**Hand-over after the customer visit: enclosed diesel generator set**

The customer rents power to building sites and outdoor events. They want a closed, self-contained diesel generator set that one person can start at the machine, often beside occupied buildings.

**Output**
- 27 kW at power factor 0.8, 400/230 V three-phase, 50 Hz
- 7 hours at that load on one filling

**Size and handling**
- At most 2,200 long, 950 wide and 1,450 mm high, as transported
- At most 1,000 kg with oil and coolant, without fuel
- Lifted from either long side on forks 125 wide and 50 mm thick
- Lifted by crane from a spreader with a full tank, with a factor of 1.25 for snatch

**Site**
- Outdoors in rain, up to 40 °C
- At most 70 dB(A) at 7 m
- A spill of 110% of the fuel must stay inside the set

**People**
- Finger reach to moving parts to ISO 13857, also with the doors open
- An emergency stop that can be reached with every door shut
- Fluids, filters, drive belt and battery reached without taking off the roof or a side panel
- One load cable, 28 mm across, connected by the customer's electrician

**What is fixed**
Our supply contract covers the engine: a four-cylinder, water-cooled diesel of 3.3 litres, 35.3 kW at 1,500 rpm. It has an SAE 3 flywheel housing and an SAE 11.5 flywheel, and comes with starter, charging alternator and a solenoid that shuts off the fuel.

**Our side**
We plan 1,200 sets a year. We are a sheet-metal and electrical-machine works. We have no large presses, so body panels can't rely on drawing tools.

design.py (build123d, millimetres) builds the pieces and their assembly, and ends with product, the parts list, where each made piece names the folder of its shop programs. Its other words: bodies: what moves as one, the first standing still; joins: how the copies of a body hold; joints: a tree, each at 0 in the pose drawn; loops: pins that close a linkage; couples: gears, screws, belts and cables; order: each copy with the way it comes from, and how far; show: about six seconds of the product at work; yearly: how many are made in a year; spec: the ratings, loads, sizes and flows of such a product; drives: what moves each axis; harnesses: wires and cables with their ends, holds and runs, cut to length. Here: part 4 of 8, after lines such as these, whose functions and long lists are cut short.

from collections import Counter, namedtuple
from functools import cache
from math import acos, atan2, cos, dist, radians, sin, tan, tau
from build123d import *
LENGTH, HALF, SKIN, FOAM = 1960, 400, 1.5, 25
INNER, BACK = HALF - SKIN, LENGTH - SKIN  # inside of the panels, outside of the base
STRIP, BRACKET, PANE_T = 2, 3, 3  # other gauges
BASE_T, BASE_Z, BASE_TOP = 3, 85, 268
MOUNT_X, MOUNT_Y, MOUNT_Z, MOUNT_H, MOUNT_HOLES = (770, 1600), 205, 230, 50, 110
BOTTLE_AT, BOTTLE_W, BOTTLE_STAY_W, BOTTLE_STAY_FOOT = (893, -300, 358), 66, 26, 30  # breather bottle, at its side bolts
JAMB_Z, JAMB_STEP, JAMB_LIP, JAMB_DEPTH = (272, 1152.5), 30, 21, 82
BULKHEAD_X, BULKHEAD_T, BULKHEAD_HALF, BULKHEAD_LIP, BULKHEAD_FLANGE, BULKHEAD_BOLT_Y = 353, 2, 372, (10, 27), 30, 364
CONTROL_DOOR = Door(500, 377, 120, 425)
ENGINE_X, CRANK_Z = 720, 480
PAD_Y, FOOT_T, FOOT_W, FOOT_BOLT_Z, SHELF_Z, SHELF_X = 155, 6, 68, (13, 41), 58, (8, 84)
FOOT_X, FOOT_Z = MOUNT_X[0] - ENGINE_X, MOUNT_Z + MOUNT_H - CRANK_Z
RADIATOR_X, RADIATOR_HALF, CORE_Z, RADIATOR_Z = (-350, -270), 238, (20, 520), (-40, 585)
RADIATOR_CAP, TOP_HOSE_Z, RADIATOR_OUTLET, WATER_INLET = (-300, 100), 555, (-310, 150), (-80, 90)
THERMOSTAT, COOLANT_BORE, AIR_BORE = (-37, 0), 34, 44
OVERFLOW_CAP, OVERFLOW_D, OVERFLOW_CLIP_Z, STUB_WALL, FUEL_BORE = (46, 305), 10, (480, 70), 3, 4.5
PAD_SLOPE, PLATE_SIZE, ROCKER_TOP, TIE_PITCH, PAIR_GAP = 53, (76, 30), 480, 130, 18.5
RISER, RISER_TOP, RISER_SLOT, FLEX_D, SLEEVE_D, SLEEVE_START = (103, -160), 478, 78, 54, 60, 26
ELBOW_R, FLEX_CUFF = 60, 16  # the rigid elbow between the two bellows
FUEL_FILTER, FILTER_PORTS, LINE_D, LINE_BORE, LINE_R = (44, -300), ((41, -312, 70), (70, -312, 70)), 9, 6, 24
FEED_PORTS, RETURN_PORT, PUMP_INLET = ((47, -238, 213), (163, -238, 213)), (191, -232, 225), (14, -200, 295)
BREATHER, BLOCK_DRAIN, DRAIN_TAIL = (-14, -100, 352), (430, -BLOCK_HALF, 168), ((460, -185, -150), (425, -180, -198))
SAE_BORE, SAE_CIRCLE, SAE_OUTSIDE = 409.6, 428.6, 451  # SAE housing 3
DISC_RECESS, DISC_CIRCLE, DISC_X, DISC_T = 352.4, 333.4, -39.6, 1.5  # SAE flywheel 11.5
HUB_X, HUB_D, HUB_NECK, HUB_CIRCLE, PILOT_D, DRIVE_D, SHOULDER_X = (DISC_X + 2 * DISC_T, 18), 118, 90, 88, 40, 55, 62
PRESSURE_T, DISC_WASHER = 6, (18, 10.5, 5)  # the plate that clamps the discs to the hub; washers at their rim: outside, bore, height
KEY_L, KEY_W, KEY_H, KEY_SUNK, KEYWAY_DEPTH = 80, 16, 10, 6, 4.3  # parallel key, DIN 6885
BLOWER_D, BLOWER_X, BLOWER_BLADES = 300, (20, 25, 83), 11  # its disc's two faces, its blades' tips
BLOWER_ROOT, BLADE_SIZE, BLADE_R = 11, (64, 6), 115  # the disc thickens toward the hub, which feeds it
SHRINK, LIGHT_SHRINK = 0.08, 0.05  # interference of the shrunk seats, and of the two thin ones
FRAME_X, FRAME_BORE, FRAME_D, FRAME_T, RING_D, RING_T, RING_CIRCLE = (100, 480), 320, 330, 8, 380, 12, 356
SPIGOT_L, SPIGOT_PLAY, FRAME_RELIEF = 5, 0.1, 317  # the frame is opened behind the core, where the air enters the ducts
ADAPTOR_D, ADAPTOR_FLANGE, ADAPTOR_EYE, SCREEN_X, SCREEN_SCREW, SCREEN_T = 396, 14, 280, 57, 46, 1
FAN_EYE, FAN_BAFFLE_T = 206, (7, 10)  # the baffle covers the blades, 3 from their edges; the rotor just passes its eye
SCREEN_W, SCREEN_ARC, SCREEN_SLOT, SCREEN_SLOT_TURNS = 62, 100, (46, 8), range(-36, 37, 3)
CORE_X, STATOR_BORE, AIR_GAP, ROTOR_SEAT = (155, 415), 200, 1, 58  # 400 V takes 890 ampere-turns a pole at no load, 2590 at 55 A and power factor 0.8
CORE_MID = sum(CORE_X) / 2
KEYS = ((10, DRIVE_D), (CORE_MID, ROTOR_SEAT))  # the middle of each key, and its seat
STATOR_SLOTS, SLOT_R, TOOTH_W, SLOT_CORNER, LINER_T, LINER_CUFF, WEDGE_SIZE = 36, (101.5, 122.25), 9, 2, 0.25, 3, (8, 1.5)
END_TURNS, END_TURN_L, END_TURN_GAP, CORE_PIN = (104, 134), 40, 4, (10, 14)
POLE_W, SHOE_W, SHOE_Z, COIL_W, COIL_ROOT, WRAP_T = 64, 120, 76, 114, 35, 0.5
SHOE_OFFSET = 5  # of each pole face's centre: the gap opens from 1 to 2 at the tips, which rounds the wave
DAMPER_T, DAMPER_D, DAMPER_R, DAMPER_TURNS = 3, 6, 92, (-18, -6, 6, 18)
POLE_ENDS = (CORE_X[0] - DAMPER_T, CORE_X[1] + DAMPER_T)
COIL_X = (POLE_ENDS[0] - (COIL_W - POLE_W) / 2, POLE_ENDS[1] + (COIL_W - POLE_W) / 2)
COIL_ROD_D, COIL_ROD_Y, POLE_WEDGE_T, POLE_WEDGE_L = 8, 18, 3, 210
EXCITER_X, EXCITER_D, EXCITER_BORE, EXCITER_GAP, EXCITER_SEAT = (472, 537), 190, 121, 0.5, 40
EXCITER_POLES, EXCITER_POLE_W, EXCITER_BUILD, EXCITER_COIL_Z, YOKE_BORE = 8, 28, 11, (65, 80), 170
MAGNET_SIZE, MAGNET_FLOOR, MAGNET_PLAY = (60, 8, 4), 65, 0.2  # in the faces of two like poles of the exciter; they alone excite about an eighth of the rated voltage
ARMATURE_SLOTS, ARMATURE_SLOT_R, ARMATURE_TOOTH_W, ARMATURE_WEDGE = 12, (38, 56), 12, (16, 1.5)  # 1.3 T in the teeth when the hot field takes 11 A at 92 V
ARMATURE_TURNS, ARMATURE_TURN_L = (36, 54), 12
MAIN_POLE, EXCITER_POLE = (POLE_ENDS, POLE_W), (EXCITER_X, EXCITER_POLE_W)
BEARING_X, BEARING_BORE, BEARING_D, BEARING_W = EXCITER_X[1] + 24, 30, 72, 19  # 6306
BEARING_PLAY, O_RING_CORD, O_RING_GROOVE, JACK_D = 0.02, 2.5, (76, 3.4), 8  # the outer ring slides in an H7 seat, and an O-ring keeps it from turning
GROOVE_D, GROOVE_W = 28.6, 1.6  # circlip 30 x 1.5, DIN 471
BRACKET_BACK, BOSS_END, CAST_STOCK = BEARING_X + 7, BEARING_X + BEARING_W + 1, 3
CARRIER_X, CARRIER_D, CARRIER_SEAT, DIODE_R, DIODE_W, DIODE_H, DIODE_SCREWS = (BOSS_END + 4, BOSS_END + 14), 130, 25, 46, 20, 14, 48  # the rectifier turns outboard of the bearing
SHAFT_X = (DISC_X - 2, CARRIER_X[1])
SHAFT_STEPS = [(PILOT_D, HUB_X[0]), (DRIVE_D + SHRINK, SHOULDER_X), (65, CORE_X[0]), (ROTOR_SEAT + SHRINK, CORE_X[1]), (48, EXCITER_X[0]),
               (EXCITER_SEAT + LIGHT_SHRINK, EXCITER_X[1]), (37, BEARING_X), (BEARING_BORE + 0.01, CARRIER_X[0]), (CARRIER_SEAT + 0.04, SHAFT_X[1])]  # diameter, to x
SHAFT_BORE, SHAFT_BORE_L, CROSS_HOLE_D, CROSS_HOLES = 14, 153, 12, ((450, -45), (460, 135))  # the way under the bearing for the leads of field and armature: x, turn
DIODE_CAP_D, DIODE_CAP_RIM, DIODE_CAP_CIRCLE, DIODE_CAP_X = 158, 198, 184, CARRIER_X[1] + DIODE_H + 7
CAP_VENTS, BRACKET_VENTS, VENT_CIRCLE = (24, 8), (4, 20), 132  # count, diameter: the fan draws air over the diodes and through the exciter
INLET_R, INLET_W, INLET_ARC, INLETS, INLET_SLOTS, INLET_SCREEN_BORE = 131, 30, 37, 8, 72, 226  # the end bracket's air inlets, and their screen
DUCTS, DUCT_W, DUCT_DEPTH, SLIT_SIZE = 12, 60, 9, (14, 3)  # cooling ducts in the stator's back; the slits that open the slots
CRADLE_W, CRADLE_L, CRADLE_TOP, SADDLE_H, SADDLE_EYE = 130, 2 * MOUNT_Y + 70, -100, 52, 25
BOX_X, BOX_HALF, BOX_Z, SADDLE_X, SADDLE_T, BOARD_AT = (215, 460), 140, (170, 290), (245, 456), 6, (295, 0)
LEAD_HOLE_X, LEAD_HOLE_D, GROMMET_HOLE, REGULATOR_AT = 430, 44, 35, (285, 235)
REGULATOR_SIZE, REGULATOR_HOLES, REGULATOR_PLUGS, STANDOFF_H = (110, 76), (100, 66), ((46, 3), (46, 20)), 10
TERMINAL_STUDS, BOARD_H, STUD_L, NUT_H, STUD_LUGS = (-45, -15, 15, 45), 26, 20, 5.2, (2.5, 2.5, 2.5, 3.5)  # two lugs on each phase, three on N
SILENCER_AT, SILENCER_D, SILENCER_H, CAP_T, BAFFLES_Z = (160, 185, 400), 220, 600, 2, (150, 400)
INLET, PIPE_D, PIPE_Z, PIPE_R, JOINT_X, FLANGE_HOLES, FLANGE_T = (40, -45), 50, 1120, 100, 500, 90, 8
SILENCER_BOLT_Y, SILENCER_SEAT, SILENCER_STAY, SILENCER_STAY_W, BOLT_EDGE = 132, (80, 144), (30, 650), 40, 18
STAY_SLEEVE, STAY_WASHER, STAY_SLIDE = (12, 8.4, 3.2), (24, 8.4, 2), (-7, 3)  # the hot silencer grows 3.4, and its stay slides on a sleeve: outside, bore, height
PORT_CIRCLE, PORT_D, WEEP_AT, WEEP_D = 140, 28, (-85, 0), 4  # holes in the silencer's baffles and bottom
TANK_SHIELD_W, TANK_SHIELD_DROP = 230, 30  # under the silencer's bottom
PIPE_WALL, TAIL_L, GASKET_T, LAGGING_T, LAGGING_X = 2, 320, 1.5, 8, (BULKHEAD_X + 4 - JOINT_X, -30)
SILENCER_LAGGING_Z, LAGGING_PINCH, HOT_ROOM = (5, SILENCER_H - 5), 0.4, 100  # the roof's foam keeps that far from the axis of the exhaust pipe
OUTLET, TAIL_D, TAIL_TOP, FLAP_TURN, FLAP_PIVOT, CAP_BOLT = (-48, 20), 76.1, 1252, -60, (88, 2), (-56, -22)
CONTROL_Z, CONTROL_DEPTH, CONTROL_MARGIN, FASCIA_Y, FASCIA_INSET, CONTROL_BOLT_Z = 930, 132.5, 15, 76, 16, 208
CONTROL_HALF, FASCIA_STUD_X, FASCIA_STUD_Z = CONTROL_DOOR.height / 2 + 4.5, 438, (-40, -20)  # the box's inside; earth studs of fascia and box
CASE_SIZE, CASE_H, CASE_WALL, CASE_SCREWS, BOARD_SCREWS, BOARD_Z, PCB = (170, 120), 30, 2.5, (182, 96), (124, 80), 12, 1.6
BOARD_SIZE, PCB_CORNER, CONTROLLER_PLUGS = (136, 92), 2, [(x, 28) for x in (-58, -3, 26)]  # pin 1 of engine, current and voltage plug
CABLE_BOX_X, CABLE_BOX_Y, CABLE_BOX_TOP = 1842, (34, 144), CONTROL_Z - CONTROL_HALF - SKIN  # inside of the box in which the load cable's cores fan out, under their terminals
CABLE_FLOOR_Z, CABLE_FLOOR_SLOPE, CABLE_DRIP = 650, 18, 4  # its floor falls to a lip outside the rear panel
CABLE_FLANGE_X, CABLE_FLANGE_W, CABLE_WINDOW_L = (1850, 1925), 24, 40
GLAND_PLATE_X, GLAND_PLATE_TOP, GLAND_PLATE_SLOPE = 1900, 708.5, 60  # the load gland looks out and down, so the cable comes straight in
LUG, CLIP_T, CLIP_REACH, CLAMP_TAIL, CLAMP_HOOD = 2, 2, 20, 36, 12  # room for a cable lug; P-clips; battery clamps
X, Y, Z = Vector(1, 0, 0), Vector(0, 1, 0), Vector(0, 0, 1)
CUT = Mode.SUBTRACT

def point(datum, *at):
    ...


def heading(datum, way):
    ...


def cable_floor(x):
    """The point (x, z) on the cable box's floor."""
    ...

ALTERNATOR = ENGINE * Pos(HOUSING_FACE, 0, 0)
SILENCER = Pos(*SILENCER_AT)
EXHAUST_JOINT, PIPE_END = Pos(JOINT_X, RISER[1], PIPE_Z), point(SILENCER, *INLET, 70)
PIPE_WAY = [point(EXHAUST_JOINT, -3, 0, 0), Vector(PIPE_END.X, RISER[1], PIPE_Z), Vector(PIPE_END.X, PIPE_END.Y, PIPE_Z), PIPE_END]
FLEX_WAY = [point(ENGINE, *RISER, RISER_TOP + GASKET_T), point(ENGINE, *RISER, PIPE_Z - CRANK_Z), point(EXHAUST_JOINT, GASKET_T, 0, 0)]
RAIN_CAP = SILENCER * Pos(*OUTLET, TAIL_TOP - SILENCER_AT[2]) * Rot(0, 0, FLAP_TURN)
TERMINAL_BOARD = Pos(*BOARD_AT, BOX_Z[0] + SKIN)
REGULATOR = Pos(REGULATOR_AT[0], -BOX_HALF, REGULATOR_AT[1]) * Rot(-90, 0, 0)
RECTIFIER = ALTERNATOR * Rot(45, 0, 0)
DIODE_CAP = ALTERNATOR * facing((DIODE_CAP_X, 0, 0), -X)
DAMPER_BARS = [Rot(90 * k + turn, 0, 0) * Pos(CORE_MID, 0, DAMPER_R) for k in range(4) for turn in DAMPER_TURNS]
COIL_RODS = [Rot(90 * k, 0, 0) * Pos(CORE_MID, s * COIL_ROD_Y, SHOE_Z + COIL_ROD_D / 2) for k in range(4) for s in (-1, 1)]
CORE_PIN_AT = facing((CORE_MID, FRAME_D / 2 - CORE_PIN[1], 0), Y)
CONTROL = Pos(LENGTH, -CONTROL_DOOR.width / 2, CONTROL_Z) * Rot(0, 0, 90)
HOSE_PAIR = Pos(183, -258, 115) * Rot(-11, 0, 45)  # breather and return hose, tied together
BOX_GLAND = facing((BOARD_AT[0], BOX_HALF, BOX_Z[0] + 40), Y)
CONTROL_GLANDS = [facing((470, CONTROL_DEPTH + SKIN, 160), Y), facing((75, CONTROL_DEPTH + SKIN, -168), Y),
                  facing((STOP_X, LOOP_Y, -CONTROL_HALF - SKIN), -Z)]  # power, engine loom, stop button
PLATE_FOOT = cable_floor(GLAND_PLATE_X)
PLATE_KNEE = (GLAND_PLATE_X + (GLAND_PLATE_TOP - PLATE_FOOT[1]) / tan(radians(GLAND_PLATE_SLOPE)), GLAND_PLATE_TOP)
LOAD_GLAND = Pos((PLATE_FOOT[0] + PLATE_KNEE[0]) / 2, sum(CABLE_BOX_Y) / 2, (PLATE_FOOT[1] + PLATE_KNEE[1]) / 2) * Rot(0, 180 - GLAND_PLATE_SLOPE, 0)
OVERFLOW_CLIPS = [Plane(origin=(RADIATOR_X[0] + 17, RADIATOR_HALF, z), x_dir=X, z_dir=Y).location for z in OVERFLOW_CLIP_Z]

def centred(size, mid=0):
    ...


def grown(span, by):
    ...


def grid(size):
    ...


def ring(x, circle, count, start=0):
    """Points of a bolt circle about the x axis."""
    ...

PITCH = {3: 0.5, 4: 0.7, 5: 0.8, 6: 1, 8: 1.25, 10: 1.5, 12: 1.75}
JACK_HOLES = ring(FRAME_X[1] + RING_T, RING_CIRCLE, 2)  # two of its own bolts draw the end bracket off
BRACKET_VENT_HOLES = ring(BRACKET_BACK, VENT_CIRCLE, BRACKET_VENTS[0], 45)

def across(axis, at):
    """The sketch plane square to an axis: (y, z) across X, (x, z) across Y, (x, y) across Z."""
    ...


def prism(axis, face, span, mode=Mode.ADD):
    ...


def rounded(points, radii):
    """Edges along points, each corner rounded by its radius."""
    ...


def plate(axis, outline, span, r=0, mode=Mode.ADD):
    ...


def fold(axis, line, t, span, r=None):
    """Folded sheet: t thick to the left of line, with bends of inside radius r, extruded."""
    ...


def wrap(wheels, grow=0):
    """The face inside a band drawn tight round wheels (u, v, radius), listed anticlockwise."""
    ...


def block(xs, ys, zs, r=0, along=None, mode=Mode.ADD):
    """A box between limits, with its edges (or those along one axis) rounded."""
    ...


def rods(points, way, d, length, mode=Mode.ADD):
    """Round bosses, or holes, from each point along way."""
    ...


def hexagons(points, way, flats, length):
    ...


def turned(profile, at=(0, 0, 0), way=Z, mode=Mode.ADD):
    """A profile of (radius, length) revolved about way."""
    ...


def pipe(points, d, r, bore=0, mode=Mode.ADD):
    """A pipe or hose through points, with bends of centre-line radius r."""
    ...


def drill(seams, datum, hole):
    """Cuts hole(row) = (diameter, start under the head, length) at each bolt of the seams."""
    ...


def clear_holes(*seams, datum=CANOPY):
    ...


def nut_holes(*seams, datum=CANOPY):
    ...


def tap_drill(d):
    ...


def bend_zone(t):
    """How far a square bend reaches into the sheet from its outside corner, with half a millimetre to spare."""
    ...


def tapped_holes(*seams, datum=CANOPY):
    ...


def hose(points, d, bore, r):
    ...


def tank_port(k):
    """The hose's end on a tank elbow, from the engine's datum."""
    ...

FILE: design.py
def make_overflow_hose():
    start, side = Vector(*RADIATOR_CAP, RADIATOR_Z[1] + 11), point(OVERFLOW_CLIPS[1], CLIP_REACH, 0, CLIP_T + OVERFLOW_D / 2)
    high, (x, y) = OVERFLOW_CLIP_Z[0] + 20, OVERFLOW_CAP  # it passes under the belt cover
    return hose([start + Y * 32, start + Y * 70, (side.X, side.Y + 22, start.Z), (side.X, side.Y, high), (side.X, side.Y, 5), (x - 100, y, 5), (x - 100, y, 150), (x, y, 150), (x, y, 88)],
                OVERFLOW_D, 6, 35)


def tied_stretch(offset):
    return [point(HOSE_PAIR, offset, 0, z) for z in (30, -TIE_PITCH - 20)]


def make_breather_hose():
    x, y, z = BREATHER
    end = (BOTTLE_AT[0] - ENGINE_X, BOTTLE_AT[1])
    return hose([(x, y - 3, z), (x, -222, z), (35, -280, 319), (130, -270, 204), *tied_stretch(0), (*end, -63), (*end, BOTTLE_AT[2] + 17 - CRANK_Z)], 22, 16, 50)


def make_supply_hose():
    (x, y, z), end = FEED_PORTS[1], tank_port(0)
    return hose([(x, y, z - 19), (x, y, 155), (154, -262, 96), (136, end[1], -43), (124, end[1], end[2]), end], 15, 8, 40)


def make_return_hose():
    (x, y, z), end = RETURN_PORT, tank_port(1)
    return hose([(x, y, z - 35), (x, y, 158), *tied_stretch(PAIR_GAP), (185, end[1], end[2]), end], 15, 8, 40)


def make_feed_line():
    (x, y, z), (u, v, w) = FEED_PORTS[0], FILTER_PORTS[1]
    return hose([(x, y, z - 19), (x, y, 165), (45, -265, 122), (144, -290, 127), (140, v, w), (u + 17, v, w)], LINE_D, LINE_BORE, LINE_R)

def make_filtered_line():
    (u, v, w), (x, y, z) = FILTER_PORTS[0], PUMP_INLET
    return hose([(u - 17, v, w), (-55, v, w), (-59, -285, 148), (10, -262, 145), (x, -252, z), (x, y - 4, z)], LINE_D, LINE_BORE, LINE_R)


def make_drain_hose():
    x, y, z = BLOCK_DRAIN
    return hose([(x, y - 10, z), (x, -166, z), (450, -185, 120), *DRAIN_TAIL], 22, 12, 26)


def make_hose_plug():
    with BuildPart() as stopper:
        turned([(0, -24), (5, -24), (6.35, -20), (6.35, 0), (0, 0)])
        hexagons([(0, 0, 0)], Z, 17, 6)
    return stopper.part


def hose_clip(d, width):
    with BuildPart() as clip:
        rods([(0, 0, -width / 2)], Z, d + 1.6, width)
        rods([(-0.6 * width, d / 2 + width / 4 + 0.2, 0)], X, width / 2, 1.3 * width)
        rods([(0, 0, -width / 2)], Z, d, width, CUT)
    return clip.part


def make_coolant_clip():
    return hose_clip(COOLANT_BORE + 8, 12)


def make_air_clip():
    return hose_clip(AIR_BORE + 8, 14)


def make_fuel_clip():
    return hose_clip(15, 9)


def make_ear_clip():
    with BuildPart() as clip:
        rods([(0, 0, -2.5)], Z, LINE_D + 1, 5)
        block(centred(3), (LINE_D / 2, LINE_D / 2 + 2.5), centred(5), 0.8, Axis.Z)
        rods([(0, 0, -2.5)], Z, LINE_D, 5, CUT)
    return clip.part


def make_hose_tie():
    pair = [(0, 0, 11), (PAIR_GAP, 0, 7.5)]
    with BuildPart() as tie:
        prism(Z, wrap(pair, 1.2), centred(3.6))
        block((PAIR_GAP + 8, PAIR_GAP + 12), centred(5), centred(5))
        prism(Z, wrap(pair), centred(3.6), CUT)
    return tie.part


# ---------------------------------------------------------------- exhaust
def exhaust_flange(axis, at, span):
    """The two-bolt oval, long along y."""
    u, v = at
    du, dv = (FLANGE_HOLES / 2, 0) if axis == X else (0, FLANGE_HOLES / 2)
    prism(axis, wrap([(u - du, v - dv, 14), (u, v, 36), (u + du, v + dv, 14), (u, v, 36)]), span)


def make_exhaust_flex():
    """Two straight bellows, square to each other, and a rigid elbow between them."""
    low, corner, high = FLEX_WAY
    with BuildPart() as flex:
        pipe(FLEX_WAY, PIPE_D, ELBOW_R)
        for flange in (low, high):
            way = (corner - flange).normalized()
            rods([flange + way * FLEX_CUFF], way, FLEX_D, (corner - flange).length - FLEX_CUFF - ELBOW_R - PIPE_WALL)
        exhaust_flange(Z, (low.X, low.Y), (low.Z, low.Z + FLANGE_T))
        exhaust_flange(X, (high.Y, high.Z), (high.X, high.X + FLANGE_T))
        pipe(FLEX_WAY, PIPE_D - 2 * PIPE_WALL, ELBOW_R, mode=CUT)
        clear_holes("riser", "exhaust joint")
    return flex.part


def make_flex_sleeve():  # braided glass fibre
    low, corner, high = FLEX_WAY
    return hose([low + Z * SLEEVE_START, corner, high + X * SLEEVE_START], SLEEVE_D, FLEX_D, ELBOW_R)


def oval_plate(t, bore):
    with BuildPart() as oval:
        exhaust_flange(X, (0, 0), (-t, 0))
        rods([(0, 0, 0)], -X, bore, t, CUT)
        clear_holes("exhaust joint", datum=EXHAUST_JOINT)
    return oval.part


def make_exhaust_flange():
    return oval_plate(FLANGE_T, PIPE_D + 0.4)


def make_exhaust_gasket():
    return oval_plate(GASKET_T, PIPE_D)


def make_exhaust_pipe():
    """Runs down through both baffles into the silencer's lowest chamber."""
    return hose(PIPE_WAY, PIPE_D, PIPE_D - 2 * PIPE_WALL, PIPE_R)


def make_exhaust_lagging():
    with BuildPart() as lagging:
        flat_ring(PIPE_D + 2 * LAGGING_T, PIPE_D, LAGGING_X)
    return lagging.part


def make_lagging_clip():
    return hose_clip(PIPE_D + 2 * LAGGING_T, 9)


def make_silencer_lagging():
    """Tape, wound on tight and pinched by two bands."""
    with BuildPart() as lagging:
        with BuildSketch(across(Z, SILENCER_LAGGING_Z[0])):
            Circle(SILENCER_D / 2 + LAGGING_T)
            Circle(SILENCER_D / 2 - LAGGING_PINCH, mode=CUT)
        extrude(amount=SILENCER_LAGGING_Z[1] - SILENCER_LAGGING_Z[0])
    return lagging.part


def make_silencer_band():
    return hose_clip(SILENCER_D + 2 * (LAGGING_T - LAGGING_PINCH), 9)


def make_tail_pipe():
    with BuildPart() as tail:
        with BuildSketch():
            Circle(TAIL_D / 2)
            Circle(TAIL_D / 2 - PIPE_WALL, mode=CUT)
        extrude(amount=-TAIL_L)
    return tail.part


def make_silencer_shell():
    with BuildPart() as shell:
        with BuildSketch():
            Circle(SILENCER_D / 2)
            Circle(SILENCER_D / 2 - SKIN, mode=CUT)
        extrude(amount=SILENCER_H)
    return shell.part


def silencer_disc(holes):
    with BuildPart() as disc:
        with BuildSketch():
            Circle(SILENCER_D / 2 - SKIN - 0.1)
            for at, d in holes:
                with Locations(at):
                    Circle(d / 2 + 0.1, mode=CUT)
        extrude(amount=CAP_T)
    return disc.part


def make_silencer_top():
    return silencer_disc([(INLET, PIPE_D), (OUTLET, TAIL_D)])


def make_silencer_baffle():
    return silencer_disc([(INLET, PIPE_D), *[(p[1:], PORT_D) for p in ring(0, PORT_CIRCLE, 8)[:6]]])


def make_silencer_bottom():
    return silencer_disc([(WEEP_AT, WEEP_D)])  # drains the condensate


def make_silencer_foot():
    low, end, leg = BASE_TOP + BULKHEAD_T - SILENCER_AT[2], SILENCER_BOLT_Y + BOLT_EDGE, SILENCER_SEAT[1] / 2
    with BuildPart() as foot:
        fold(X, [(-end, low), (-leg, low), (-leg, -BRACKET), (leg, -BRACKET), (leg, low), (end, low)], BRACKET, centred(SILENCER_SEAT[0]))
        clear_holes("silencer foot", datum=SILENCER)
    return foot.part


def make_tank_shield():
    """Stands in the fan's blast and keeps the silencer's glow from the floor over the tank. Its slits slide on to the foot's legs."""
    half, slit = SILENCER_SEAT[0] / 2, (SILENCER_SEAT[1] + BRACKET) / 2
    with BuildPart() as shield:
        with BuildSketch(across(Z, -TANK_SHIELD_DROP)):
            RectangleRounded(TANK_SHIELD_W, TANK_SHIELD_W, 30)
            with Locations([(-half, s * slit) for s in (-1, 1)]):
                Rectangle(TANK_SHIELD_W, BRACKET + 0.2, align=(Align.MIN, Align.CENTER), mode=CUT)
        extrude(amount=-SKIN)
    return shield.part


def make_silencer_stay():
    wall = BULKHEAD_X - BULKHEAD_T - SILENCER_AT[0]
    with BuildPart() as stay:
        fold(Y, [(50, SILENCER_H), (wall, SILENCER_H), (wall, SILENCER_STAY[1] + BOLT_EDGE)], BRACKET, centred(SILENCER_STAY_W, SILENCER_STAY[0]))
        prism(X, wrap([(SILENCER_STAY[0], SILENCER_STAY[1] + z, STAY_SLEEVE[0] / 2 + 0.2) for z in STAY_SLIDE]), (wall - BRACKET, wall), CUT)
    return stay.part


def make_rain_cap_clamp():
    x, z = FLAP_PIVOT
    with BuildPart() as clamp:
        rods([(0, 0, -36)], Z, TAIL_D + 5, 28)
        block((CAP_BOLT[0] - 14, -30), centred(10), (-36, -8), 3, Axis.Y)
        plate(Y, [(34, -36), (72, -36), (x + 14, z), (x, z + 14), (58, -16), (34, -16)], centred(10), 4)
        block((54, 120), centred(4.2), (-22, 30), mode=CUT)
        block((-80, 0), centred(4), (-36, 0), mode=CUT)
        rods([(0, 0, -36)], Z, TAIL_D, 40, CUT)
        rods([(x, -5, z)], Y, 6, 10, CUT)
        clear_holes("rain cap", datum=RAIN_CAP)
    return clamp.part


def make_rain_cap_pivot():
    with BuildPart() as bolt:
        rods([(0, -13, 0)], Y, 6, 22)
        hexagons([(0, -10, 0), (0, 5, 0)], Y, 10, 5)
    return bolt.part


def make_rain_flap():
    x, z = FLAP_PIVOT
    with BuildPart() as flap:
        with BuildSketch(across(Y, 2)) as arm:  # arm and counterweight
            Polygon((0, 10), (60, 10), (72, -10), (150, -10), (150, 30), (0, 30), align=None)
            fillet(arm.vertices().group_by(Axis.X)[-1].sort_by(Axis.Y)[-1], 24)
        extrude(amount=4)
        turned([(0, 0), (50, 0), (55, -3), (57, -2), (51, 7), (38, 12), (0, 14)])
        rods([(x, -2, z)], Y, 6.1, 4, CUT)
    return flap.part


# ---------------------------------------------------------------- alternator: four poles, brushless, one bearing
def keyway(span, bore):
    block(span, centred(KEY_W), (0, bore / 2 + KEYWAY_DEPTH), mode=CUT)


def flat_ring(outside, bore, span, mode=Mode.ADD):
    turned([(bore / 2, span[0]), (outside / 2, span[0]), (outside / 2, span[1]), (bore / 2, span[1])], way=X, mode=mode)


def make_coupling_disc():
    """SAE disc 11.5."""
    with BuildPart() as disc:
        flat_ring(DISC_RECESS - SPIGOT_PLAY, PILOT_D + SPIGOT_PLAY, (0, DISC_T))
        clear_holes("discs", "hub", datum=ALTERNATOR * Pos(DISC_X, 0, 0))
    return disc.part


def make_pressure_plate():
    """As large as the hub, so that the discs flex outside their bolt holes; tumbling breaks its edge."""
    with BuildPart() as clamp:
        flat_ring(HUB_D - 2, PILOT_D + 1, (DISC_X - PRESSURE_T, DISC_X))
        clear_holes("hub", datum=ALTERNATOR)
    return clamp.part


def make_coupling_hub():
    (front, back), bore, rim, neck = HUB_X, DRIVE_D / 2, HUB_D / 2, HUB_NECK / 2
    with BuildPart() as hub:
        turned([(bore, front), (rim - 1, front), (rim, front + 1), (rim, -1), (rim - 1, 0), (neck + 2, 0), (neck, 2), (neck, back - 1), (neck - 1, back),
                (bore + 1, back), (bore, back - 2)], way=X)
        keyway(HUB_X, DRIVE_D)
        tapped_holes("hub", datum=ALTERNATOR)
        drill(["hub"], ALTERNATOR, lambda r: (tap_drill(r.d), r.grip, r.depth + 3 * PITCH[r.d]))
    return hub.part


def shaft_profile():
    """Each seat has a lead-in at the end that its hub comes from."""
    profile, x = [], SHAFT_X[0]
    for d, end in SHAFT_STEPS:
        profile += [(d / 2 - 0.5, x), (d / 2, x + 1), (d / 2, end)] if end <= SHOULDER_X else [(d / 2, x), (d / 2, end - 1), (d / 2 - 0.5, end)]
        x = end
    return profile


def make_rotor_shaft():
    with BuildPart() as shaft:
        turned([(0, SHAFT_X[0]), *shaft_profile(), (0, SHAFT_X[1])], way=X)
        flat_ring(PILOT_D, GROOVE_D, (BEARING_X + BEARING_W, BEARING_X + BEARING_W + GROOVE_W), CUT)
        for x, seat in KEYS:
            with BuildSketch(across(Z, seat / 2 - KEY_SUNK)):
                with Locations((x, 0)):
                    SlotOverall(KEY_L, KEY_W)
            extrude(amount=KEY_H, mode=CUT)
        rods([(SHAFT_X[1], 0, 0)], -X, SHAFT_BORE, SHAFT_BORE_L, CUT)
        for x, turn in CROSS_HOLES:
            rods([(x, 0, 0)], heading(Rot(turn, 0, 0), Z), CROSS_HOLE_D, DRIVE_D, CUT)
    return shaft.part


def make_shaft_key():
    with BuildPart() as key:
        with BuildSketch():
            SlotOverall(KEY_L, KEY_W)
        extrude(amount=KEY_H)
    return key.part


def make_bearing_circlip():
    with BuildPart() as circlip:
        with BuildSketch():
            with Locations((0, -1)):
                Circle(GROOVE_D / 2 + 2.5)
            with Locations((0, GROOVE_D / 2 + 1.5)):
                RectangleRounded(13, 7, 2)
                Rectangle(2.5, 10, mode=CUT)
                with Locations((-3.8, 0.8), (3.8, 0.8)):
                    Circle(1, mode=CUT)
            Circle(GROOVE_D / 2, mode=CUT)
        extrude(amount=1.5)
    return circlip.part


def blower(hub):
    """A disc with radial blades, on a hub that spans these limits."""
    front, back, tips = BLOWER_X
    rim, root = BLOWER_D / 2, front + BLOWER_ROOT
    with BuildPart() as casting:
        turned([(0, hub[0]), (42, hub[0]), (50, front), (rim, front), (rim - 0.2, back), (42, root), (40, hub[1]), (0, hub[1])], way=X)
        fillet([edge for edge in casting.edges().filter_by(GeomType.CIRCLE) if edge.radius < rim / 2 and front - 1 < edge.arc_center.X < root + 1], 6)
        with BuildSketch(across(X, back)):
            with PolarLocations(BLADE_R, BLOWER_BLADES):
                RectangleRounded(*BLADE_SIZE, 2.5)
        extrude(amount=tips - back, taper=1.25)
        fillet(casting.edges(Select.NEW), 2)
    return casting.part


def make_alternator_fan():
    casting = blower(grown((HUB_X[1], SHOULDER_X), 2))
    with BuildPart() as fan:
        add(casting)
        block((HUB_X[1], HUB_X[0]), centred(HUB_D), centred(HUB_D), mode=CUT)  # the hub's faces are turned
        block((SHOULDER_X, FRAME_X[0]), centred(HUB_NECK), centred(HUB_NECK), mode=CUT)
        turned([(0, HUB_X[1]), (DRIVE_D / 2, HUB_X[1]), (DRIVE_D / 2, SHOULDER_X - 2), (DRIVE_D / 2 + 1, SHOULDER_X), (0, SHOULDER_X)], way=X, mode=CUT)
        keyway((HUB_X[1], SHOULDER_X), DRIVE_D)
    return fan.part


def four_poles(radius, bore, span, play):
    """The rotor's outline, with holes for the damper bars and the coil rods."""
    with BuildSketch(mode=Mode.PRIVATE) as faces:
        with PolarLocations(SHOE_OFFSET, 4):
            Circle(radius - SHOE_OFFSET)
    with BuildSketch() as outline:
        with PolarLocations(radius / 2, 4):
            Rectangle(radius, POLE_W)
        with PolarLocations(SHOE_Z + 15, 4):
            Rectangle(30, SHOE_W)
        add(faces.sketch, mode=Mode.INTERSECT)
        Circle(bore / 2, mode=CUT)
        for places, d in ((DAMPER_BARS, DAMPER_D + 0.2), (COIL_RODS, COIL_ROD_D + play)):
            with Locations([(place.position.Y, place.position.Z) for place in places]):
                Circle(d / 2, mode=CUT)
    prism(X, outline.sketch, span)


def make_rotor_core():
    with BuildPart() as core:
        four_poles(STATOR_BORE / 2 - AIR_GAP, ROTOR_SEAT, CORE_X, 0.1)
        keyway(CORE_X, ROTOR_SEAT)
    return core.part


def make_damper_plate():
    """Shorts the damper bars, which hold the stack together between the two plates."""
    with BuildPart() as end:
        four_poles(STATOR_BORE / 2 - AIR_GAP - 0.5, 70, (0, DAMPER_T), 0.4)
    return end.part


def bar(d, length):
    with BuildPart() as rod:
        with BuildSketch(Plane.YZ):
            Circle(d / 2)
        extrude(amount=length / 2, both=True)
    return rod.part


def make_damper_bar():
    return bar(DAMPER_D, POLE_ENDS[1] - POLE_ENDS[0] + 4)


def make_coil_rod():
    """Stands out of the pole at both ends and holds the end turns against their centrifugal force."""
    return bar(COIL_ROD_D, COIL_X[1] - COIL_X[0] + 4)


def round_pole(pole, build, zs, mode=Mode.ADD):
    ends, width = pole
    block(grown(ends, build), centred(width + 2 * build), zs, build, Axis.Z, mode)


def make_pole_insulation():
    with BuildPart() as wrapping:
        round_pole(MAIN_POLE, WRAP_T, (COIL_ROOT - 1, SHOE_Z))
        round_pole(MAIN_POLE, (COIL_W - POLE_W) / 2, (SHOE_Z - WRAP_T, SHOE_Z))
        round_pole(MAIN_POLE, 0, (0, SHOE_Z), CUT)
    return wrapping.part


def make_field_coil():
    """240 turns of 1.6 wire round the pole that points along +z."""
    with BuildPart() as coil:
        round_pole(MAIN_POLE, (COIL_W - POLE_W) / 2, (COIL_ROOT, SHOE_Z - WRAP_T))
        plate(X, [(0, 2), (COIL_W, COIL_W + 2), (-COIL_W, COIL_W + 2)], FRAME_X, mode=Mode.INTERSECT)
        round_pole(MAIN_POLE, WRAP_T, (0, SHOE_Z), CUT)
    return coil.part


def make_pole_wedge():
    """Slides in under two pole tips and keeps the sides of their coils from bulging."""
    leg, wall = (COIL_W / 2, SHOE_Z), (COIL_W / 2, COIL_W / 2 + POLE_WEDGE_T)
    with BuildPart() as wedge:
        block(centred(POLE_WEDGE_L, CORE_MID), leg, wall)
        block(centred(POLE_WEDGE_L, CORE_MID), wall, leg)
    return wedge.part


def slot_corners(count, tooth, radii):
    """The corners of the slot along +z, between teeth of even width."""
    half_pitch = tau / count / 2
    side = [(r * tan(half_pitch) - tooth / 2 / cos(half_pitch), r) for r in radii]
    return side + [(-y, z) for y, z in side[::-1]]


def stator_slot(start, inset=0):
    return slot_corners(STATOR_SLOTS, TOOTH_W + 2 * inset, (start, SLOT_R[1] - inset))


def armature_slot(start, inset=0):
    return slot_corners(ARMATURE_SLOTS, ARMATURE_TOOTH_W + 2 * inset, (start, ARMATURE_SLOT_R[0] + inset))[::-1]


def slot_face(corners, r):
    return Face(Wire(rounded([*corners, corners[0]], [r, r, 0])))


def slotted_core(outside, bore, span, count, slot, gap_d):
    """Laminations whose slots open to the air gap at gap_d by a slit."""
    with BuildPart() as core:
        with BuildSketch(across(X, span[0])):
            Circle(outside / 2)
            Circle(bore / 2, mode=CUT)
            with PolarLocations(0, count):
                add(slot, mode=CUT)
            with PolarLocations(gap_d / 2, count):
                Rectangle(*SLIT_SIZE, mode=CUT)
        extrude(amount=span[1] - span[0])
    return core.part


def winding(span, count, slot, radii, overhang):
    """The room that a winding fills: its sides in the slots and a ring of end turns at each end."""
    straight = grown(span, END_TURN_GAP)
    with BuildPart() as coil:
        with BuildSketch(across(X, straight[0])):
            with PolarLocations(0, count):
                add(slot)
        extrude(amount=straight[1] - straight[0])
        for x, way in zip(straight, (-X, X)):
            turned([(radii[0], 0), (radii[1], 0), (radii[1], overhang - 4), (radii[1] - 4, overhang), (radii[0] + 4, overhang), (radii[0], overhang - 4)], (x, 0, 0), way)
    return coil.part


def make_stator_core(stock=0):
    with BuildPart() as core:
        add(slotted_core(FRAME_BORE + SHRINK + 2 * stock, STATOR_BORE, CORE_X, STATOR_SLOTS, slot_face(stator_slot(SLOT_R[0]), SLOT_CORNER + LINER_T), STATOR_BORE))
        with BuildSketch(across(X, CORE_X[0])):
            with PolarLocations(FRAME_BORE / 2, DUCTS, 180 / DUCTS):  # cooling ducts under the frame
                Rectangle(DUCT_W / 2, DUCT_W)
            Circle(FRAME_BORE / 2 - DUCT_DEPTH, mode=CUT)
            with Locations((FRAME_D / 2, 0)):  # notch for the pin that takes the torque of a short circuit
                Rectangle(2 * CORE_PIN[1], CORE_PIN[0] + 0.1)
        extrude(amount=CORE_X[1] - CORE_X[0], mode=CUT)
    return core.part


def make_slot_liner():
    with BuildPart() as liner:
        fold(X, stator_slot(SLOT_R[0]), LINER_T, grown(CORE_X, LINER_CUFF), SLOT_CORNER)
    return liner.part


def make_slot_wedge():
    with BuildPart() as wedge:
        block(grown(CORE_X, LINER_CUFF), centred(WEDGE_SIZE[0]), (SLOT_R[0], SLOT_R[0] + WEDGE_SIZE[1]))
    return wedge.part


def make_stator_winding():
    """Three phases in star, 60 turns each, two-thirds pitch."""
    return winding(CORE_X, STATOR_SLOTS, slot_face(stator_slot(SLOT_R[0] + WEDGE_SIZE[1], LINER_T), SLOT_CORNER), END_TURNS, END_TURN_L)


def make_exciter_stator(stock=0):
    with BuildPart() as core:
        with BuildSketch(across(X, EXCITER_X[0])):
            Circle((EXCITER_D + SHRINK) / 2 + stock)
            Circle(YOKE_BORE / 2, mode=CUT)
            with PolarLocations(YOKE_BORE / 2 - 15, EXCITER_POLES):
                Rectangle(34, EXCITER_POLE_W)
            with PolarLocations(EXCITER_COIL_Z[0] - 5, EXCITER_POLES):  # shoes
                Rectangle(10, 40)
            Circle(EXCITER_BORE / 2, mode=CUT)
            Rectangle(MAGNET_SIZE[1] + MAGNET_PLAY, 2 * MAGNET_FLOOR, mode=CUT)
        extrude(amount=EXCITER_X[1] - EXCITER_X[0])
    return core.part


def make_exciter_magnet():
    """Magnetised through its thickness, in the sense of its pole's coil; it starts the voltage."""
    length, width, thick = MAGNET_SIZE
    with BuildPart() as magnet:
        block(centred(length, sum(EXCITER_X) / 2), centred(width), (MAGNET_FLOOR - thick, MAGNET_FLOOR))
    return magnet.part


def make_exciter_pole_insulation():
    shoe, top = EXCITER_COIL_Z
    with BuildPart() as wrapping:
        round_pole(EXCITER_POLE, WRAP_T, (shoe, top + 2))
        round_pole(EXCITER_POLE, EXCITER_BUILD, (shoe, shoe + WRAP_T))
        round_pole(EXCITER_POLE, 0, (0, YOKE_BORE), CUT)
    return wrapping.part


def make_exciter_coil():
    with BuildPart() as coil:
        round_pole(EXCITER_POLE, EXCITER_BUILD, (EXCITER_COIL_Z[0] + WRAP_T, EXCITER_COIL_Z[1]))
        round_pole(EXCITER_POLE, WRAP_T, EXCITER_COIL_Z, CUT)
    return coil.part


def make_exciter_rotor(stock=0):
    outside, slot = EXCITER_BORE - 2 * EXCITER_GAP, slot_face(armature_slot(ARMATURE_SLOT_R[1]), SLOT_CORNER + LINER_T)
    return slotted_core(outside, EXCITER_SEAT - 2 * stock, EXCITER_X, ARMATURE_SLOTS, slot, outside)


def make_armature_liner():
    with BuildPart() as liner:
        fold(X, armature_slot(ARMATURE_SLOT_R[1] - LINER_T), LINER_T, grown(EXCITER_X, LINER_CUFF), SLOT_CORNER)
    return liner.part


def make_armature_wedge():
    with BuildPart() as wedge:
        block(grown(EXCITER_X, LINER_CUFF), centred(ARMATURE_WEDGE[0]), (ARMATURE_SLOT_R[1] - ARMATURE_WEDGE[1], ARMATURE_SLOT_R[1]))
    return wedge.part


def make_exciter_armature_winding():
    slot = slot_face(armature_slot(ARMATURE_SLOT_R[1] - ARMATURE_WEDGE[1], LINER_T), SLOT_CORNER)
    return winding(EXCITER_X, ARMATURE_SLOTS, slot, ARMATURE_TURNS, ARMATURE_TURN_L)


def make_diode_carrier():
    """Also the diodes' heat sink."""
    with BuildPart() as carrier:
        flat_ring(CARRIER_D, CARRIER_SEAT, CARRIER_X)
        tapped_holes("diodes", datum=RECTIFIER)
    return carrier.part


def make_diode_module():
    """Half of the bridge: the one with a common cathode gives the field its plus, the one with a common anode its minus."""
    with BuildPart() as module:
        block((CARRIER_X[1], CARRIER_X[1] + 3), centred(DIODE_SCREWS + 12), centred(DIODE_W, DIODE_R), 3, Axis.X)
        block((CARRIER_X[1], CARRIER_X[1] + DIODE_H), centred(30), centred(DIODE_W, DIODE_R), 2, Axis.X)
        clear_holes("diodes", datum=RECTIFIER)
    return module.part


def spun(line):
    """Sheet spun about z, outside that line of (radius, height)."""
    with BuildPart() as cup:
        with BuildSketch(Plane.XZ):
            with BuildLine():
                add(Plane.XZ.to_local_coords(line))
                offset(amount=SKIN, side=Side.RIGHT)
            make_face()
        revolve(axis=Axis.Z)
    return cup.part


def diode_cap_line():
    """The cap's inside, from its middle to its rim."""
    r, depth = DIODE_CAP_D / 2, DIODE_CAP_X - BRACKET_BACK
    return Wire(rounded([(CAP_VENTS[1] / 2, 0, 0), (r, 0, 0), (r, 0, depth), (DIODE_CAP_RIM / 2, 0, depth)], [6, 5]))


def cap_vents():
    return [(u, v, 0) for _, u, v in ring(0, VENT_CIRCLE, CAP_VENTS[0])]


def make_diode_cap():
    """Comes off through the rear hatch, to test or change a diode."""
    shell = spun(diode_cap_line())
    with BuildPart() as cap:
        add(shell)
        rods(cap_vents(), -Z, CAP_VENTS[1], SKIN, CUT)
        clear_holes("diode cap", datum=DIODE_CAP)
    return cap.part


def make_bearing_inner_ring():
    with BuildPart() as race:
        turned([(BEARING_BORE / 2, 0), (21.7, 0), (21.7, BEARING_W), (BEARING_BORE / 2, BEARING_W)])
    return race.part


def make_bearing_outer_ring():
    with BuildPart() as race:
        turned([(21.75, 0), (BEARING_D / 2, 0), (BEARING_D / 2, BEARING_W), (21.75, BEARING_W)])
    return race.part


def make_bearing_o_ring():
    with BuildPart() as rubber:
        Torus((BEARING_D + O_RING_CORD) / 2, O_RING_CORD / 2)
    return rubber.part


def adaptor_inside():
    """As cast, from the engine's side to the stator's, round the fan's baffle."""
    wall, shelf, eye, root, (thin, thick) = ADAPTOR_D / 2, FRAME_X[0] - ADAPTOR_FLANGE, FAN_EYE / 2, ADAPTOR_EYE / 2, FAN_BAFFLE_T
    return [(wall - 6, -SPIGOT_L), (wall - 9, shelf - 3), (wall - 12, shelf), (eye + 2, shelf), (eye, shelf + thin / 2), (eye + 2, shelf + thin), (root - 5, shelf + thick),
            (root - 1, shelf + thick + 3), (root, FRAME_X[0] + SPIGOT_L)]


def adaptor_windows(mode):
    for s in (-1, 1):
        block(centred(48, SCREEN_X), centred(SAE_OUTSIDE), (s * 14, s * 120), 12, Axis.Y, mode)


def adaptor_outside():
    """As turned, from the engine's side to the stator's."""
    pilot, wall, back, spigot = (SAE_BORE - SPIGOT_PLAY) / 2, ADAPTOR_D / 2, FRAME_X[0], (FRAME_BORE - SPIGOT_PLAY) / 2
    return [(pilot - 1, -SPIGOT_L), (pilot, 1 - SPIGOT_L), (pilot, 0), (SAE_OUTSIDE / 2, 0), (SAE_OUTSIDE / 2, ADAPTOR_FLANGE), (wall + 3, ADAPTOR_FLANGE),
            (wall, ADAPTOR_FLANGE + 3), (wall, back - 3), (wall - 3, back), (spigot, back), (spigot, back + SPIGOT_L - 1), (spigot - 1, back + SPIGOT_L)]


def make_adaptor():
    """SAE adaptor 3; the alternator's air leaves by its windows."""
    with BuildPart() as adaptor:
        turned(adaptor_outside() + adaptor_inside()[::-1], way=X)
        adaptor_windows(CUT)
        clear_holes("housing", datum=ALTERNATOR)
        tapped_holes("frame front", "screens", datum=ALTERNATOR)
    return adaptor.part


def make_outlet_screen():
    with BuildPart() as screen:
        with BuildSketch(Plane.XY.rotated((-SCREEN_ARC / 2, 0, 0))):
            with Locations((SCREEN_X, (ADAPTOR_D + SCREEN_T) / 2)):
                Rectangle(SCREEN_W, SCREEN_T)
        revolve(axis=Axis.X, revolution_arc=SCREEN_ARC)
        with Locations([Rot(turn, 0, 0) * Pos(SCREEN_X, ADAPTOR_D / 2, 0) for turn in SCREEN_SLOT_TURNS]):
            Box(SCREEN_SLOT[0], 6, SCREEN_SLOT[1], mode=CUT)
        clear_holes("screens", datum=ALTERNATOR)
    return screen.part


def make_stator_frame():
    """Bored from the front to the shoulder that stops the core, and at the rear for the end bracket's spigot."""
    (front, back), bore = FRAME_X, FRAME_BORE / 2
    with BuildPart() as barrel:
        flat_ring(FRAME_D, FRAME_D - 2 * FRAME_T, FRAME_X)
        turned([(0, front), (bore + 0.5, front), (bore, front + 1.5), (bore, CORE_X[1]), (0, CORE_X[1])], way=X, mode=CUT)
        rods([(back, 0, 0)], -X, FRAME_RELIEF, back - CORE_X[1], CUT)
        rods([(back, 0, 0)], -X, FRAME_BORE, SPIGOT_L + 1, CUT)
        rods([(LEAD_HOLE_X, 0, 0)], Z, LEAD_HOLE_D, FRAME_D, CUT)
        rods([CORE_PIN_AT.position], Y, CORE_PIN[0] - 0.02, FRAME_D, CUT)
    return barrel.part


def make_front_frame_ring():
    with BuildPart() as flange:
        flat_ring(RING_D, FRAME_D + 0.2, (FRAME_X[0], FRAME_X[0] + RING_T))
        clear_holes("frame front", datum=ALTERNATOR)
    return flange.part


def make_rear_frame_ring():
    with BuildPart() as flange:
        flat_ring(RING_D, FRAME_D + 0.2, (FRAME_X[1] - RING_T, FRAME_X[1]))
        tapped_holes("frame rear", datum=ALTERNATOR)
    return flange.part


def make_frame_foot():
    front, back = centred(CRADLE_W, MOUNT_X[1] - ALTERNATOR.position.X)
    with BuildPart() as foot:
        fold(Y, [(front, CRADLE_TOP), (front, FOOT_Z), (back, FOOT_Z), (back, CRADLE_TOP)], FOOT_T, centred(CRADLE_L))
        rods([(front, 0, 0)], X, FRAME_D + 0.2, back - front, CUT)
        clear_holes("mount top", datum=ALTERNATOR)
    return foot.part


def make_box_saddle():
    """Carries the terminal box; the alternator is lifted by its two eyes."""
    with BuildPart() as saddle:
        block(centred(SADDLE_T), centred(2 * (BOX_HALF + SADDLE_H)), (BOX_Z[0] - SADDLE_H, BOX_Z[0]), 16, Axis.X)
        rods([(-SADDLE_T, 0, 0)], X, FRAME_D + 0.2, 2 * SADDLE_T, CUT)
        rods([(-SADDLE_T, s * (BOX_HALF + SADDLE_H / 2), BOX_Z[0] - SADDLE_H / 2) for s in (-1, 1)], X, SADDLE_EYE, 2 * SADDLE_T, CUT)
    return saddle.part


def bracket_inside():
    """As cast, from the floor of the bearing's pocket, which is bored through, to the mouth."""
    floor, end = BEARING_X - 1, BOSS_END - 7
    return [(0, end), (29, end), (32, end - 3), (33, floor - 6), (45, floor - 6), (51, floor), (80, floor), (86, floor - 6), (89, floor - 20), (91, FRAME_X[1] - CAST_STOCK)]


def bracket_casting():
    """The end bracket as cast: stock on both faces of the flange, on its rim, on the boss and in the two seats."""
    face, back, floor, end = FRAME_X[1], FRAME_X[1] + RING_T, BEARING_X - 1, BOSS_END + CAST_STOCK
    turned([*bracket_inside(), (146, face - 3), (153, face - 8), (162, face - 8), (167, face - 3), (RING_D / 2 + 3, face - 3), (RING_D / 2 + 2.5, back + 3),
            (111, back + 3), (107, back + 7), (104, floor + 3), (99, BRACKET_BACK), (53, BRACKET_BACK), (49, floor + 12), (48, end - 3), (45, end), (0, end)], way=X)
    with BuildSketch(mode=Mode.PRIVATE) as inlet:
        Circle(INLET_R + INLET_W / 2)
        Circle(INLET_R - INLET_W / 2, mode=CUT)
        Polygon((0, 0), *[(s * RING_D * tan(radians(INLET_ARC / 2)), RING_D) for s in (1, -1)], align=None, mode=Mode.INTERSECT)
        fillet(inlet.vertices(), 8)
    with BuildSketch(across(X, back + 3)) as inlets:
        with PolarLocations(0, INLETS):
            add(inlet.sketch)
    extrude(inlets.sketch, amount=-RING_T - 6, taper=2, mode=CUT)


def bracket_cuts():
    """What the lathe takes from the casting: spigot and face, the screen's seat, the boss's end, the seats of exciter and bearing, the O-ring's groove."""
    face, back, rim, spigot = FRAME_X[1], FRAME_X[1] + RING_T, RING_D / 2, (FRAME_BORE - SPIGOT_PLAY) / 2
    nose, seat, bore, mouth, floor = face - SPIGOT_L, EXCITER_D / 2, (BEARING_D + BEARING_PLAY) / 2, BEARING_X - 4, BOSS_END + 5
    groove, (near, far) = O_RING_GROOVE[0] / 2, centred(O_RING_GROOVE[1], BEARING_X + BEARING_W / 2)
    return [[(145, nose - 5), (145, nose), (spigot - 1, nose), (spigot, nose + 1), (spigot, face), (rim + 5, face), (rim + 5, nose - 5)],
            [(112, back + 5), (112, back), (rim, back), (rim, face), (rim + 5, face), (rim + 5, back + 5)],
            [(0, BOSS_END), (55, BOSS_END), (55, floor), (0, floor)],
            [(0, nose), (seat + 1, nose), (seat, face), (seat, EXCITER_X[1]), (55, EXCITER_X[1]), (55, mouth), (bore + 1, mouth), (bore, mouth + 2), (bore, floor), (0, floor)],
            [(bore - 1, near), (groove, near), (groove, far), (bore - 1, far)]]


def make_end_bracket():
    """Holds the exciter's stator and the outer ring of the 6306."""
    with BuildPart() as bracket:
        bracket_casting()
        for cut in bracket_cuts():
            turned(cut, way=X, mode=CUT)
        clear_holes("frame rear", datum=ALTERNATOR)
        tapped_holes("lead clip", "diode cap", datum=ALTERNATOR)
        drill(["diode cap"], ALTERNATOR, lambda r: (tap_drill(r.d), r.grip, r.depth + 4 * PITCH[r.d]))
        rods(BRACKET_VENT_HOLES, -X, BRACKET_VENTS[1], RING_T, CUT)
        rods(JACK_HOLES, -X, JACK_D, RING_T, CUT)
    return bracket.part

def make_inlet_screen():
    with BuildPart() as screen:
        with BuildSketch(across(X, FRAME_X[1] + RING_T)):
            Circle(RING_D / 2)
            Circle(INLET_SCREEN_BORE / 2, mode=CUT)
            with PolarLocations(INLET_R, INLET_SLOTS):
                Rectangle(INLET_W, SCREEN_SLOT[1], mode=CUT)
        extrude(amount=SCREEN_T)
        clear_holes("frame rear", datum=ALTERNATOR)
    return screen.part


def gland_holes(places, sizes):
    for at, d in zip(places, sizes):
        rods([at.position], heading(at, -Z), d + 0.3, SKIN, CUT)


def make_terminal_box():
    low, top = BOX_Z
    with BuildPart() as box:
        fold(X, [(24 - BOX_HALF, top), (-BOX_HALF, top), (-BOX_HALF, low), (BOX_HALF, low), (BOX_HALF, top), (BOX_HALF - 24, top)], SKIN, BOX_X)
        rods([(LEAD_HOLE_X, 0, low)], Z, GROMMET_HOLE, SKIN, CUT)
        rods([point(REGULATOR, *p) for p in grid(REGULATOR_HOLES)], Y, 4.2, SKIN, CUT)
        gland_holes([BOX_GLAND], [40])
        nut_holes("terminal board", "terminal lid", datum=ALTERNATOR)
    return box.part


def grommet(hole, bore, lip):
    """For a panel from z = 0 down."""
    half = [(bore / 2, 1.5), (bore / 2 + 0.5, 2), (hole / 2 + lip - 1, 2), (hole / 2 + lip, 1), (hole / 2 + lip, 0), (hole / 2, 0)]
    with BuildPart() as rubber:
        turned(half + [(r, -SKIN - z) for r, z in half[::-1]])
    return rubber.part


def make_terminal_lid():
    front, back, top = BOX_X[0] - 3.5, BOX_X[1] + 3.5, BOX_Z[1] + SKIN
    with BuildPart() as lid:
        fold(Y, [(back, BOX_Z[0]), (back, top), (front, top), (front, BOX_Z[0])], SKIN, centred(2 * BOX_HALF))
        clear_holes("terminal lid", datum=ALTERNATOR)
    return lid.part


def make_terminal_board():
    with BuildPart() as board:
        block(centred(150), centred(40), (0, 10), 5, Axis.Z)
        block(centred(114), centred(22), (10, BOARD_H), 3, Axis.Z)
        rods([(x, 0, BOARD_H) for x in TERMINAL_STUDS], Z, 6, STUD_L)  # stud M6: U, V, W, N
        clear_holes("terminal board", datum=ALTERNATOR * TERMINAL_BOARD)
    return board.part


def circuit_board(size, holes, d):
    with BuildPart() as board:
        with BuildSketch():
            RectangleRounded(*size, PCB_CORNER)
            with Locations(grid(holes)):
                Circle(d / 2, mode=CUT)
        extrude(amount=PCB)
    return board.part


def make_regulator_board():
    return circuit_board(REGULATOR_SIZE, REGULATOR_HOLES, 3.2)


# ---------------------------------------------------------------- control box, behind the rear door
def make_control_box():
    inside, rim = CONTROL_HALF, CONTROL_BOLT_Z + 12
    with BuildPart() as box:
        fold(X, [(SKIN, rim), (SKIN, inside), (CONTROL_DEPTH, inside), (CONTROL_DEPTH, -inside), (SKIN, -inside), (SKIN, -rim)], SKIN,
             grown((0, CONTROL_DOOR.width), CONTROL_MARGIN))
        gland_holes(CONTROL_GLANDS, (40, 25, 16))
        block([y + CONTROL_DOOR.width / 2 for y in CABLE_BOX_Y], (LENGTH - CABLE_BOX_X - CABLE_WINDOW_L, LENGTH - CABLE_BOX_X), (-inside - SKIN, -inside), 8, Axis.Z, CUT)
        clear_holes("spacers", datum=CONTROL)
        nut_holes("control box", "rails", "cable box", datum=CONTROL)
    return box.part


def make_control_box_side():
    with BuildPart() as side:
        block((0, SKIN), (SKIN, CONTROL_DEPTH + SKIN), centred(2 * (CONTROL_HALF + SKIN)), 3, Axis.X)
    return side.part


def make_cable_box():
    """Back and sides; it hangs under the control box and butts on the rear panel round the gland's recess."""  # that joint is filled with sealer
    (near, far), top, zone = CABLE_BOX_Y, CABLE_BOX_TOP, bend_zone(SKIN)
    heel, toe = [(x, z - zone) for x, z in map(cable_floor, (CABLE_BOX_X + zone, BACK))]
    with BuildPart() as box:
        fold(Z, [(BACK, near), (CABLE_BOX_X, near), (CABLE_BOX_X, far), (BACK, far)], SKIN, (toe[1], top))
        plate(Y, [heel, (0, heel[1]), (0, toe[1]), toe], centred(2 * HALF), mode=CUT)
        block((BACK - 2 * zone, BACK), centred(2 * HALF), (GLAND_PLATE_TOP + 1, top), mode=CUT)  # clears the control box's flange
        block(grown(CABLE_FLANGE_X, 3), centred(2 * HALF), (top - 2 * zone, top), mode=CUT)
        fold(X, [(near, top - 2 * zone), (near, top), (near - CABLE_FLANGE_W, top)], SKIN, CABLE_FLANGE_X)
        fold(X, [(far + CABLE_FLANGE_W, top), (far, top), (far, top - 2 * zone)], SKIN, CABLE_FLANGE_X)
        clear_holes("cable box")
    return box.part


def make_cable_box_floor():
    with BuildPart() as floor:
        fold(Y, [cable_floor(LENGTH + CABLE_DRIP), cable_floor(CABLE_BOX_X + 0.5)], SKIN, CABLE_BOX_Y)
    return floor.part


def make_gland_plate():
    with BuildPart() as wall:
        fold(Y, [PLATE_FOOT, PLATE_KNEE, (BACK, GLAND_PLATE_TOP)], SKIN, CABLE_BOX_Y)
        gland_holes([LOAD_GLAND], [40])  # gland hole M40
    return wall.part


def make_seal_frame():
    """The door's seal bears on it, and the fascia comes out through it."""
    with BuildPart() as frame:
        ys = (JAMB_STEP, JAMB_STEP + SKIN)
        block(grown((0, CONTROL_DOOR.width), CONTROL_MARGIN), ys, centred(2 * CONTROL_HALF), 1, Axis.Y)
        block(grown((0, CONTROL_DOOR.width), 1 - FASCIA_INSET), ys, grown(centred(CONTROL_DOOR.height), 1 - FASCIA_INSET), 2, Axis.Y, CUT)
    return frame.part
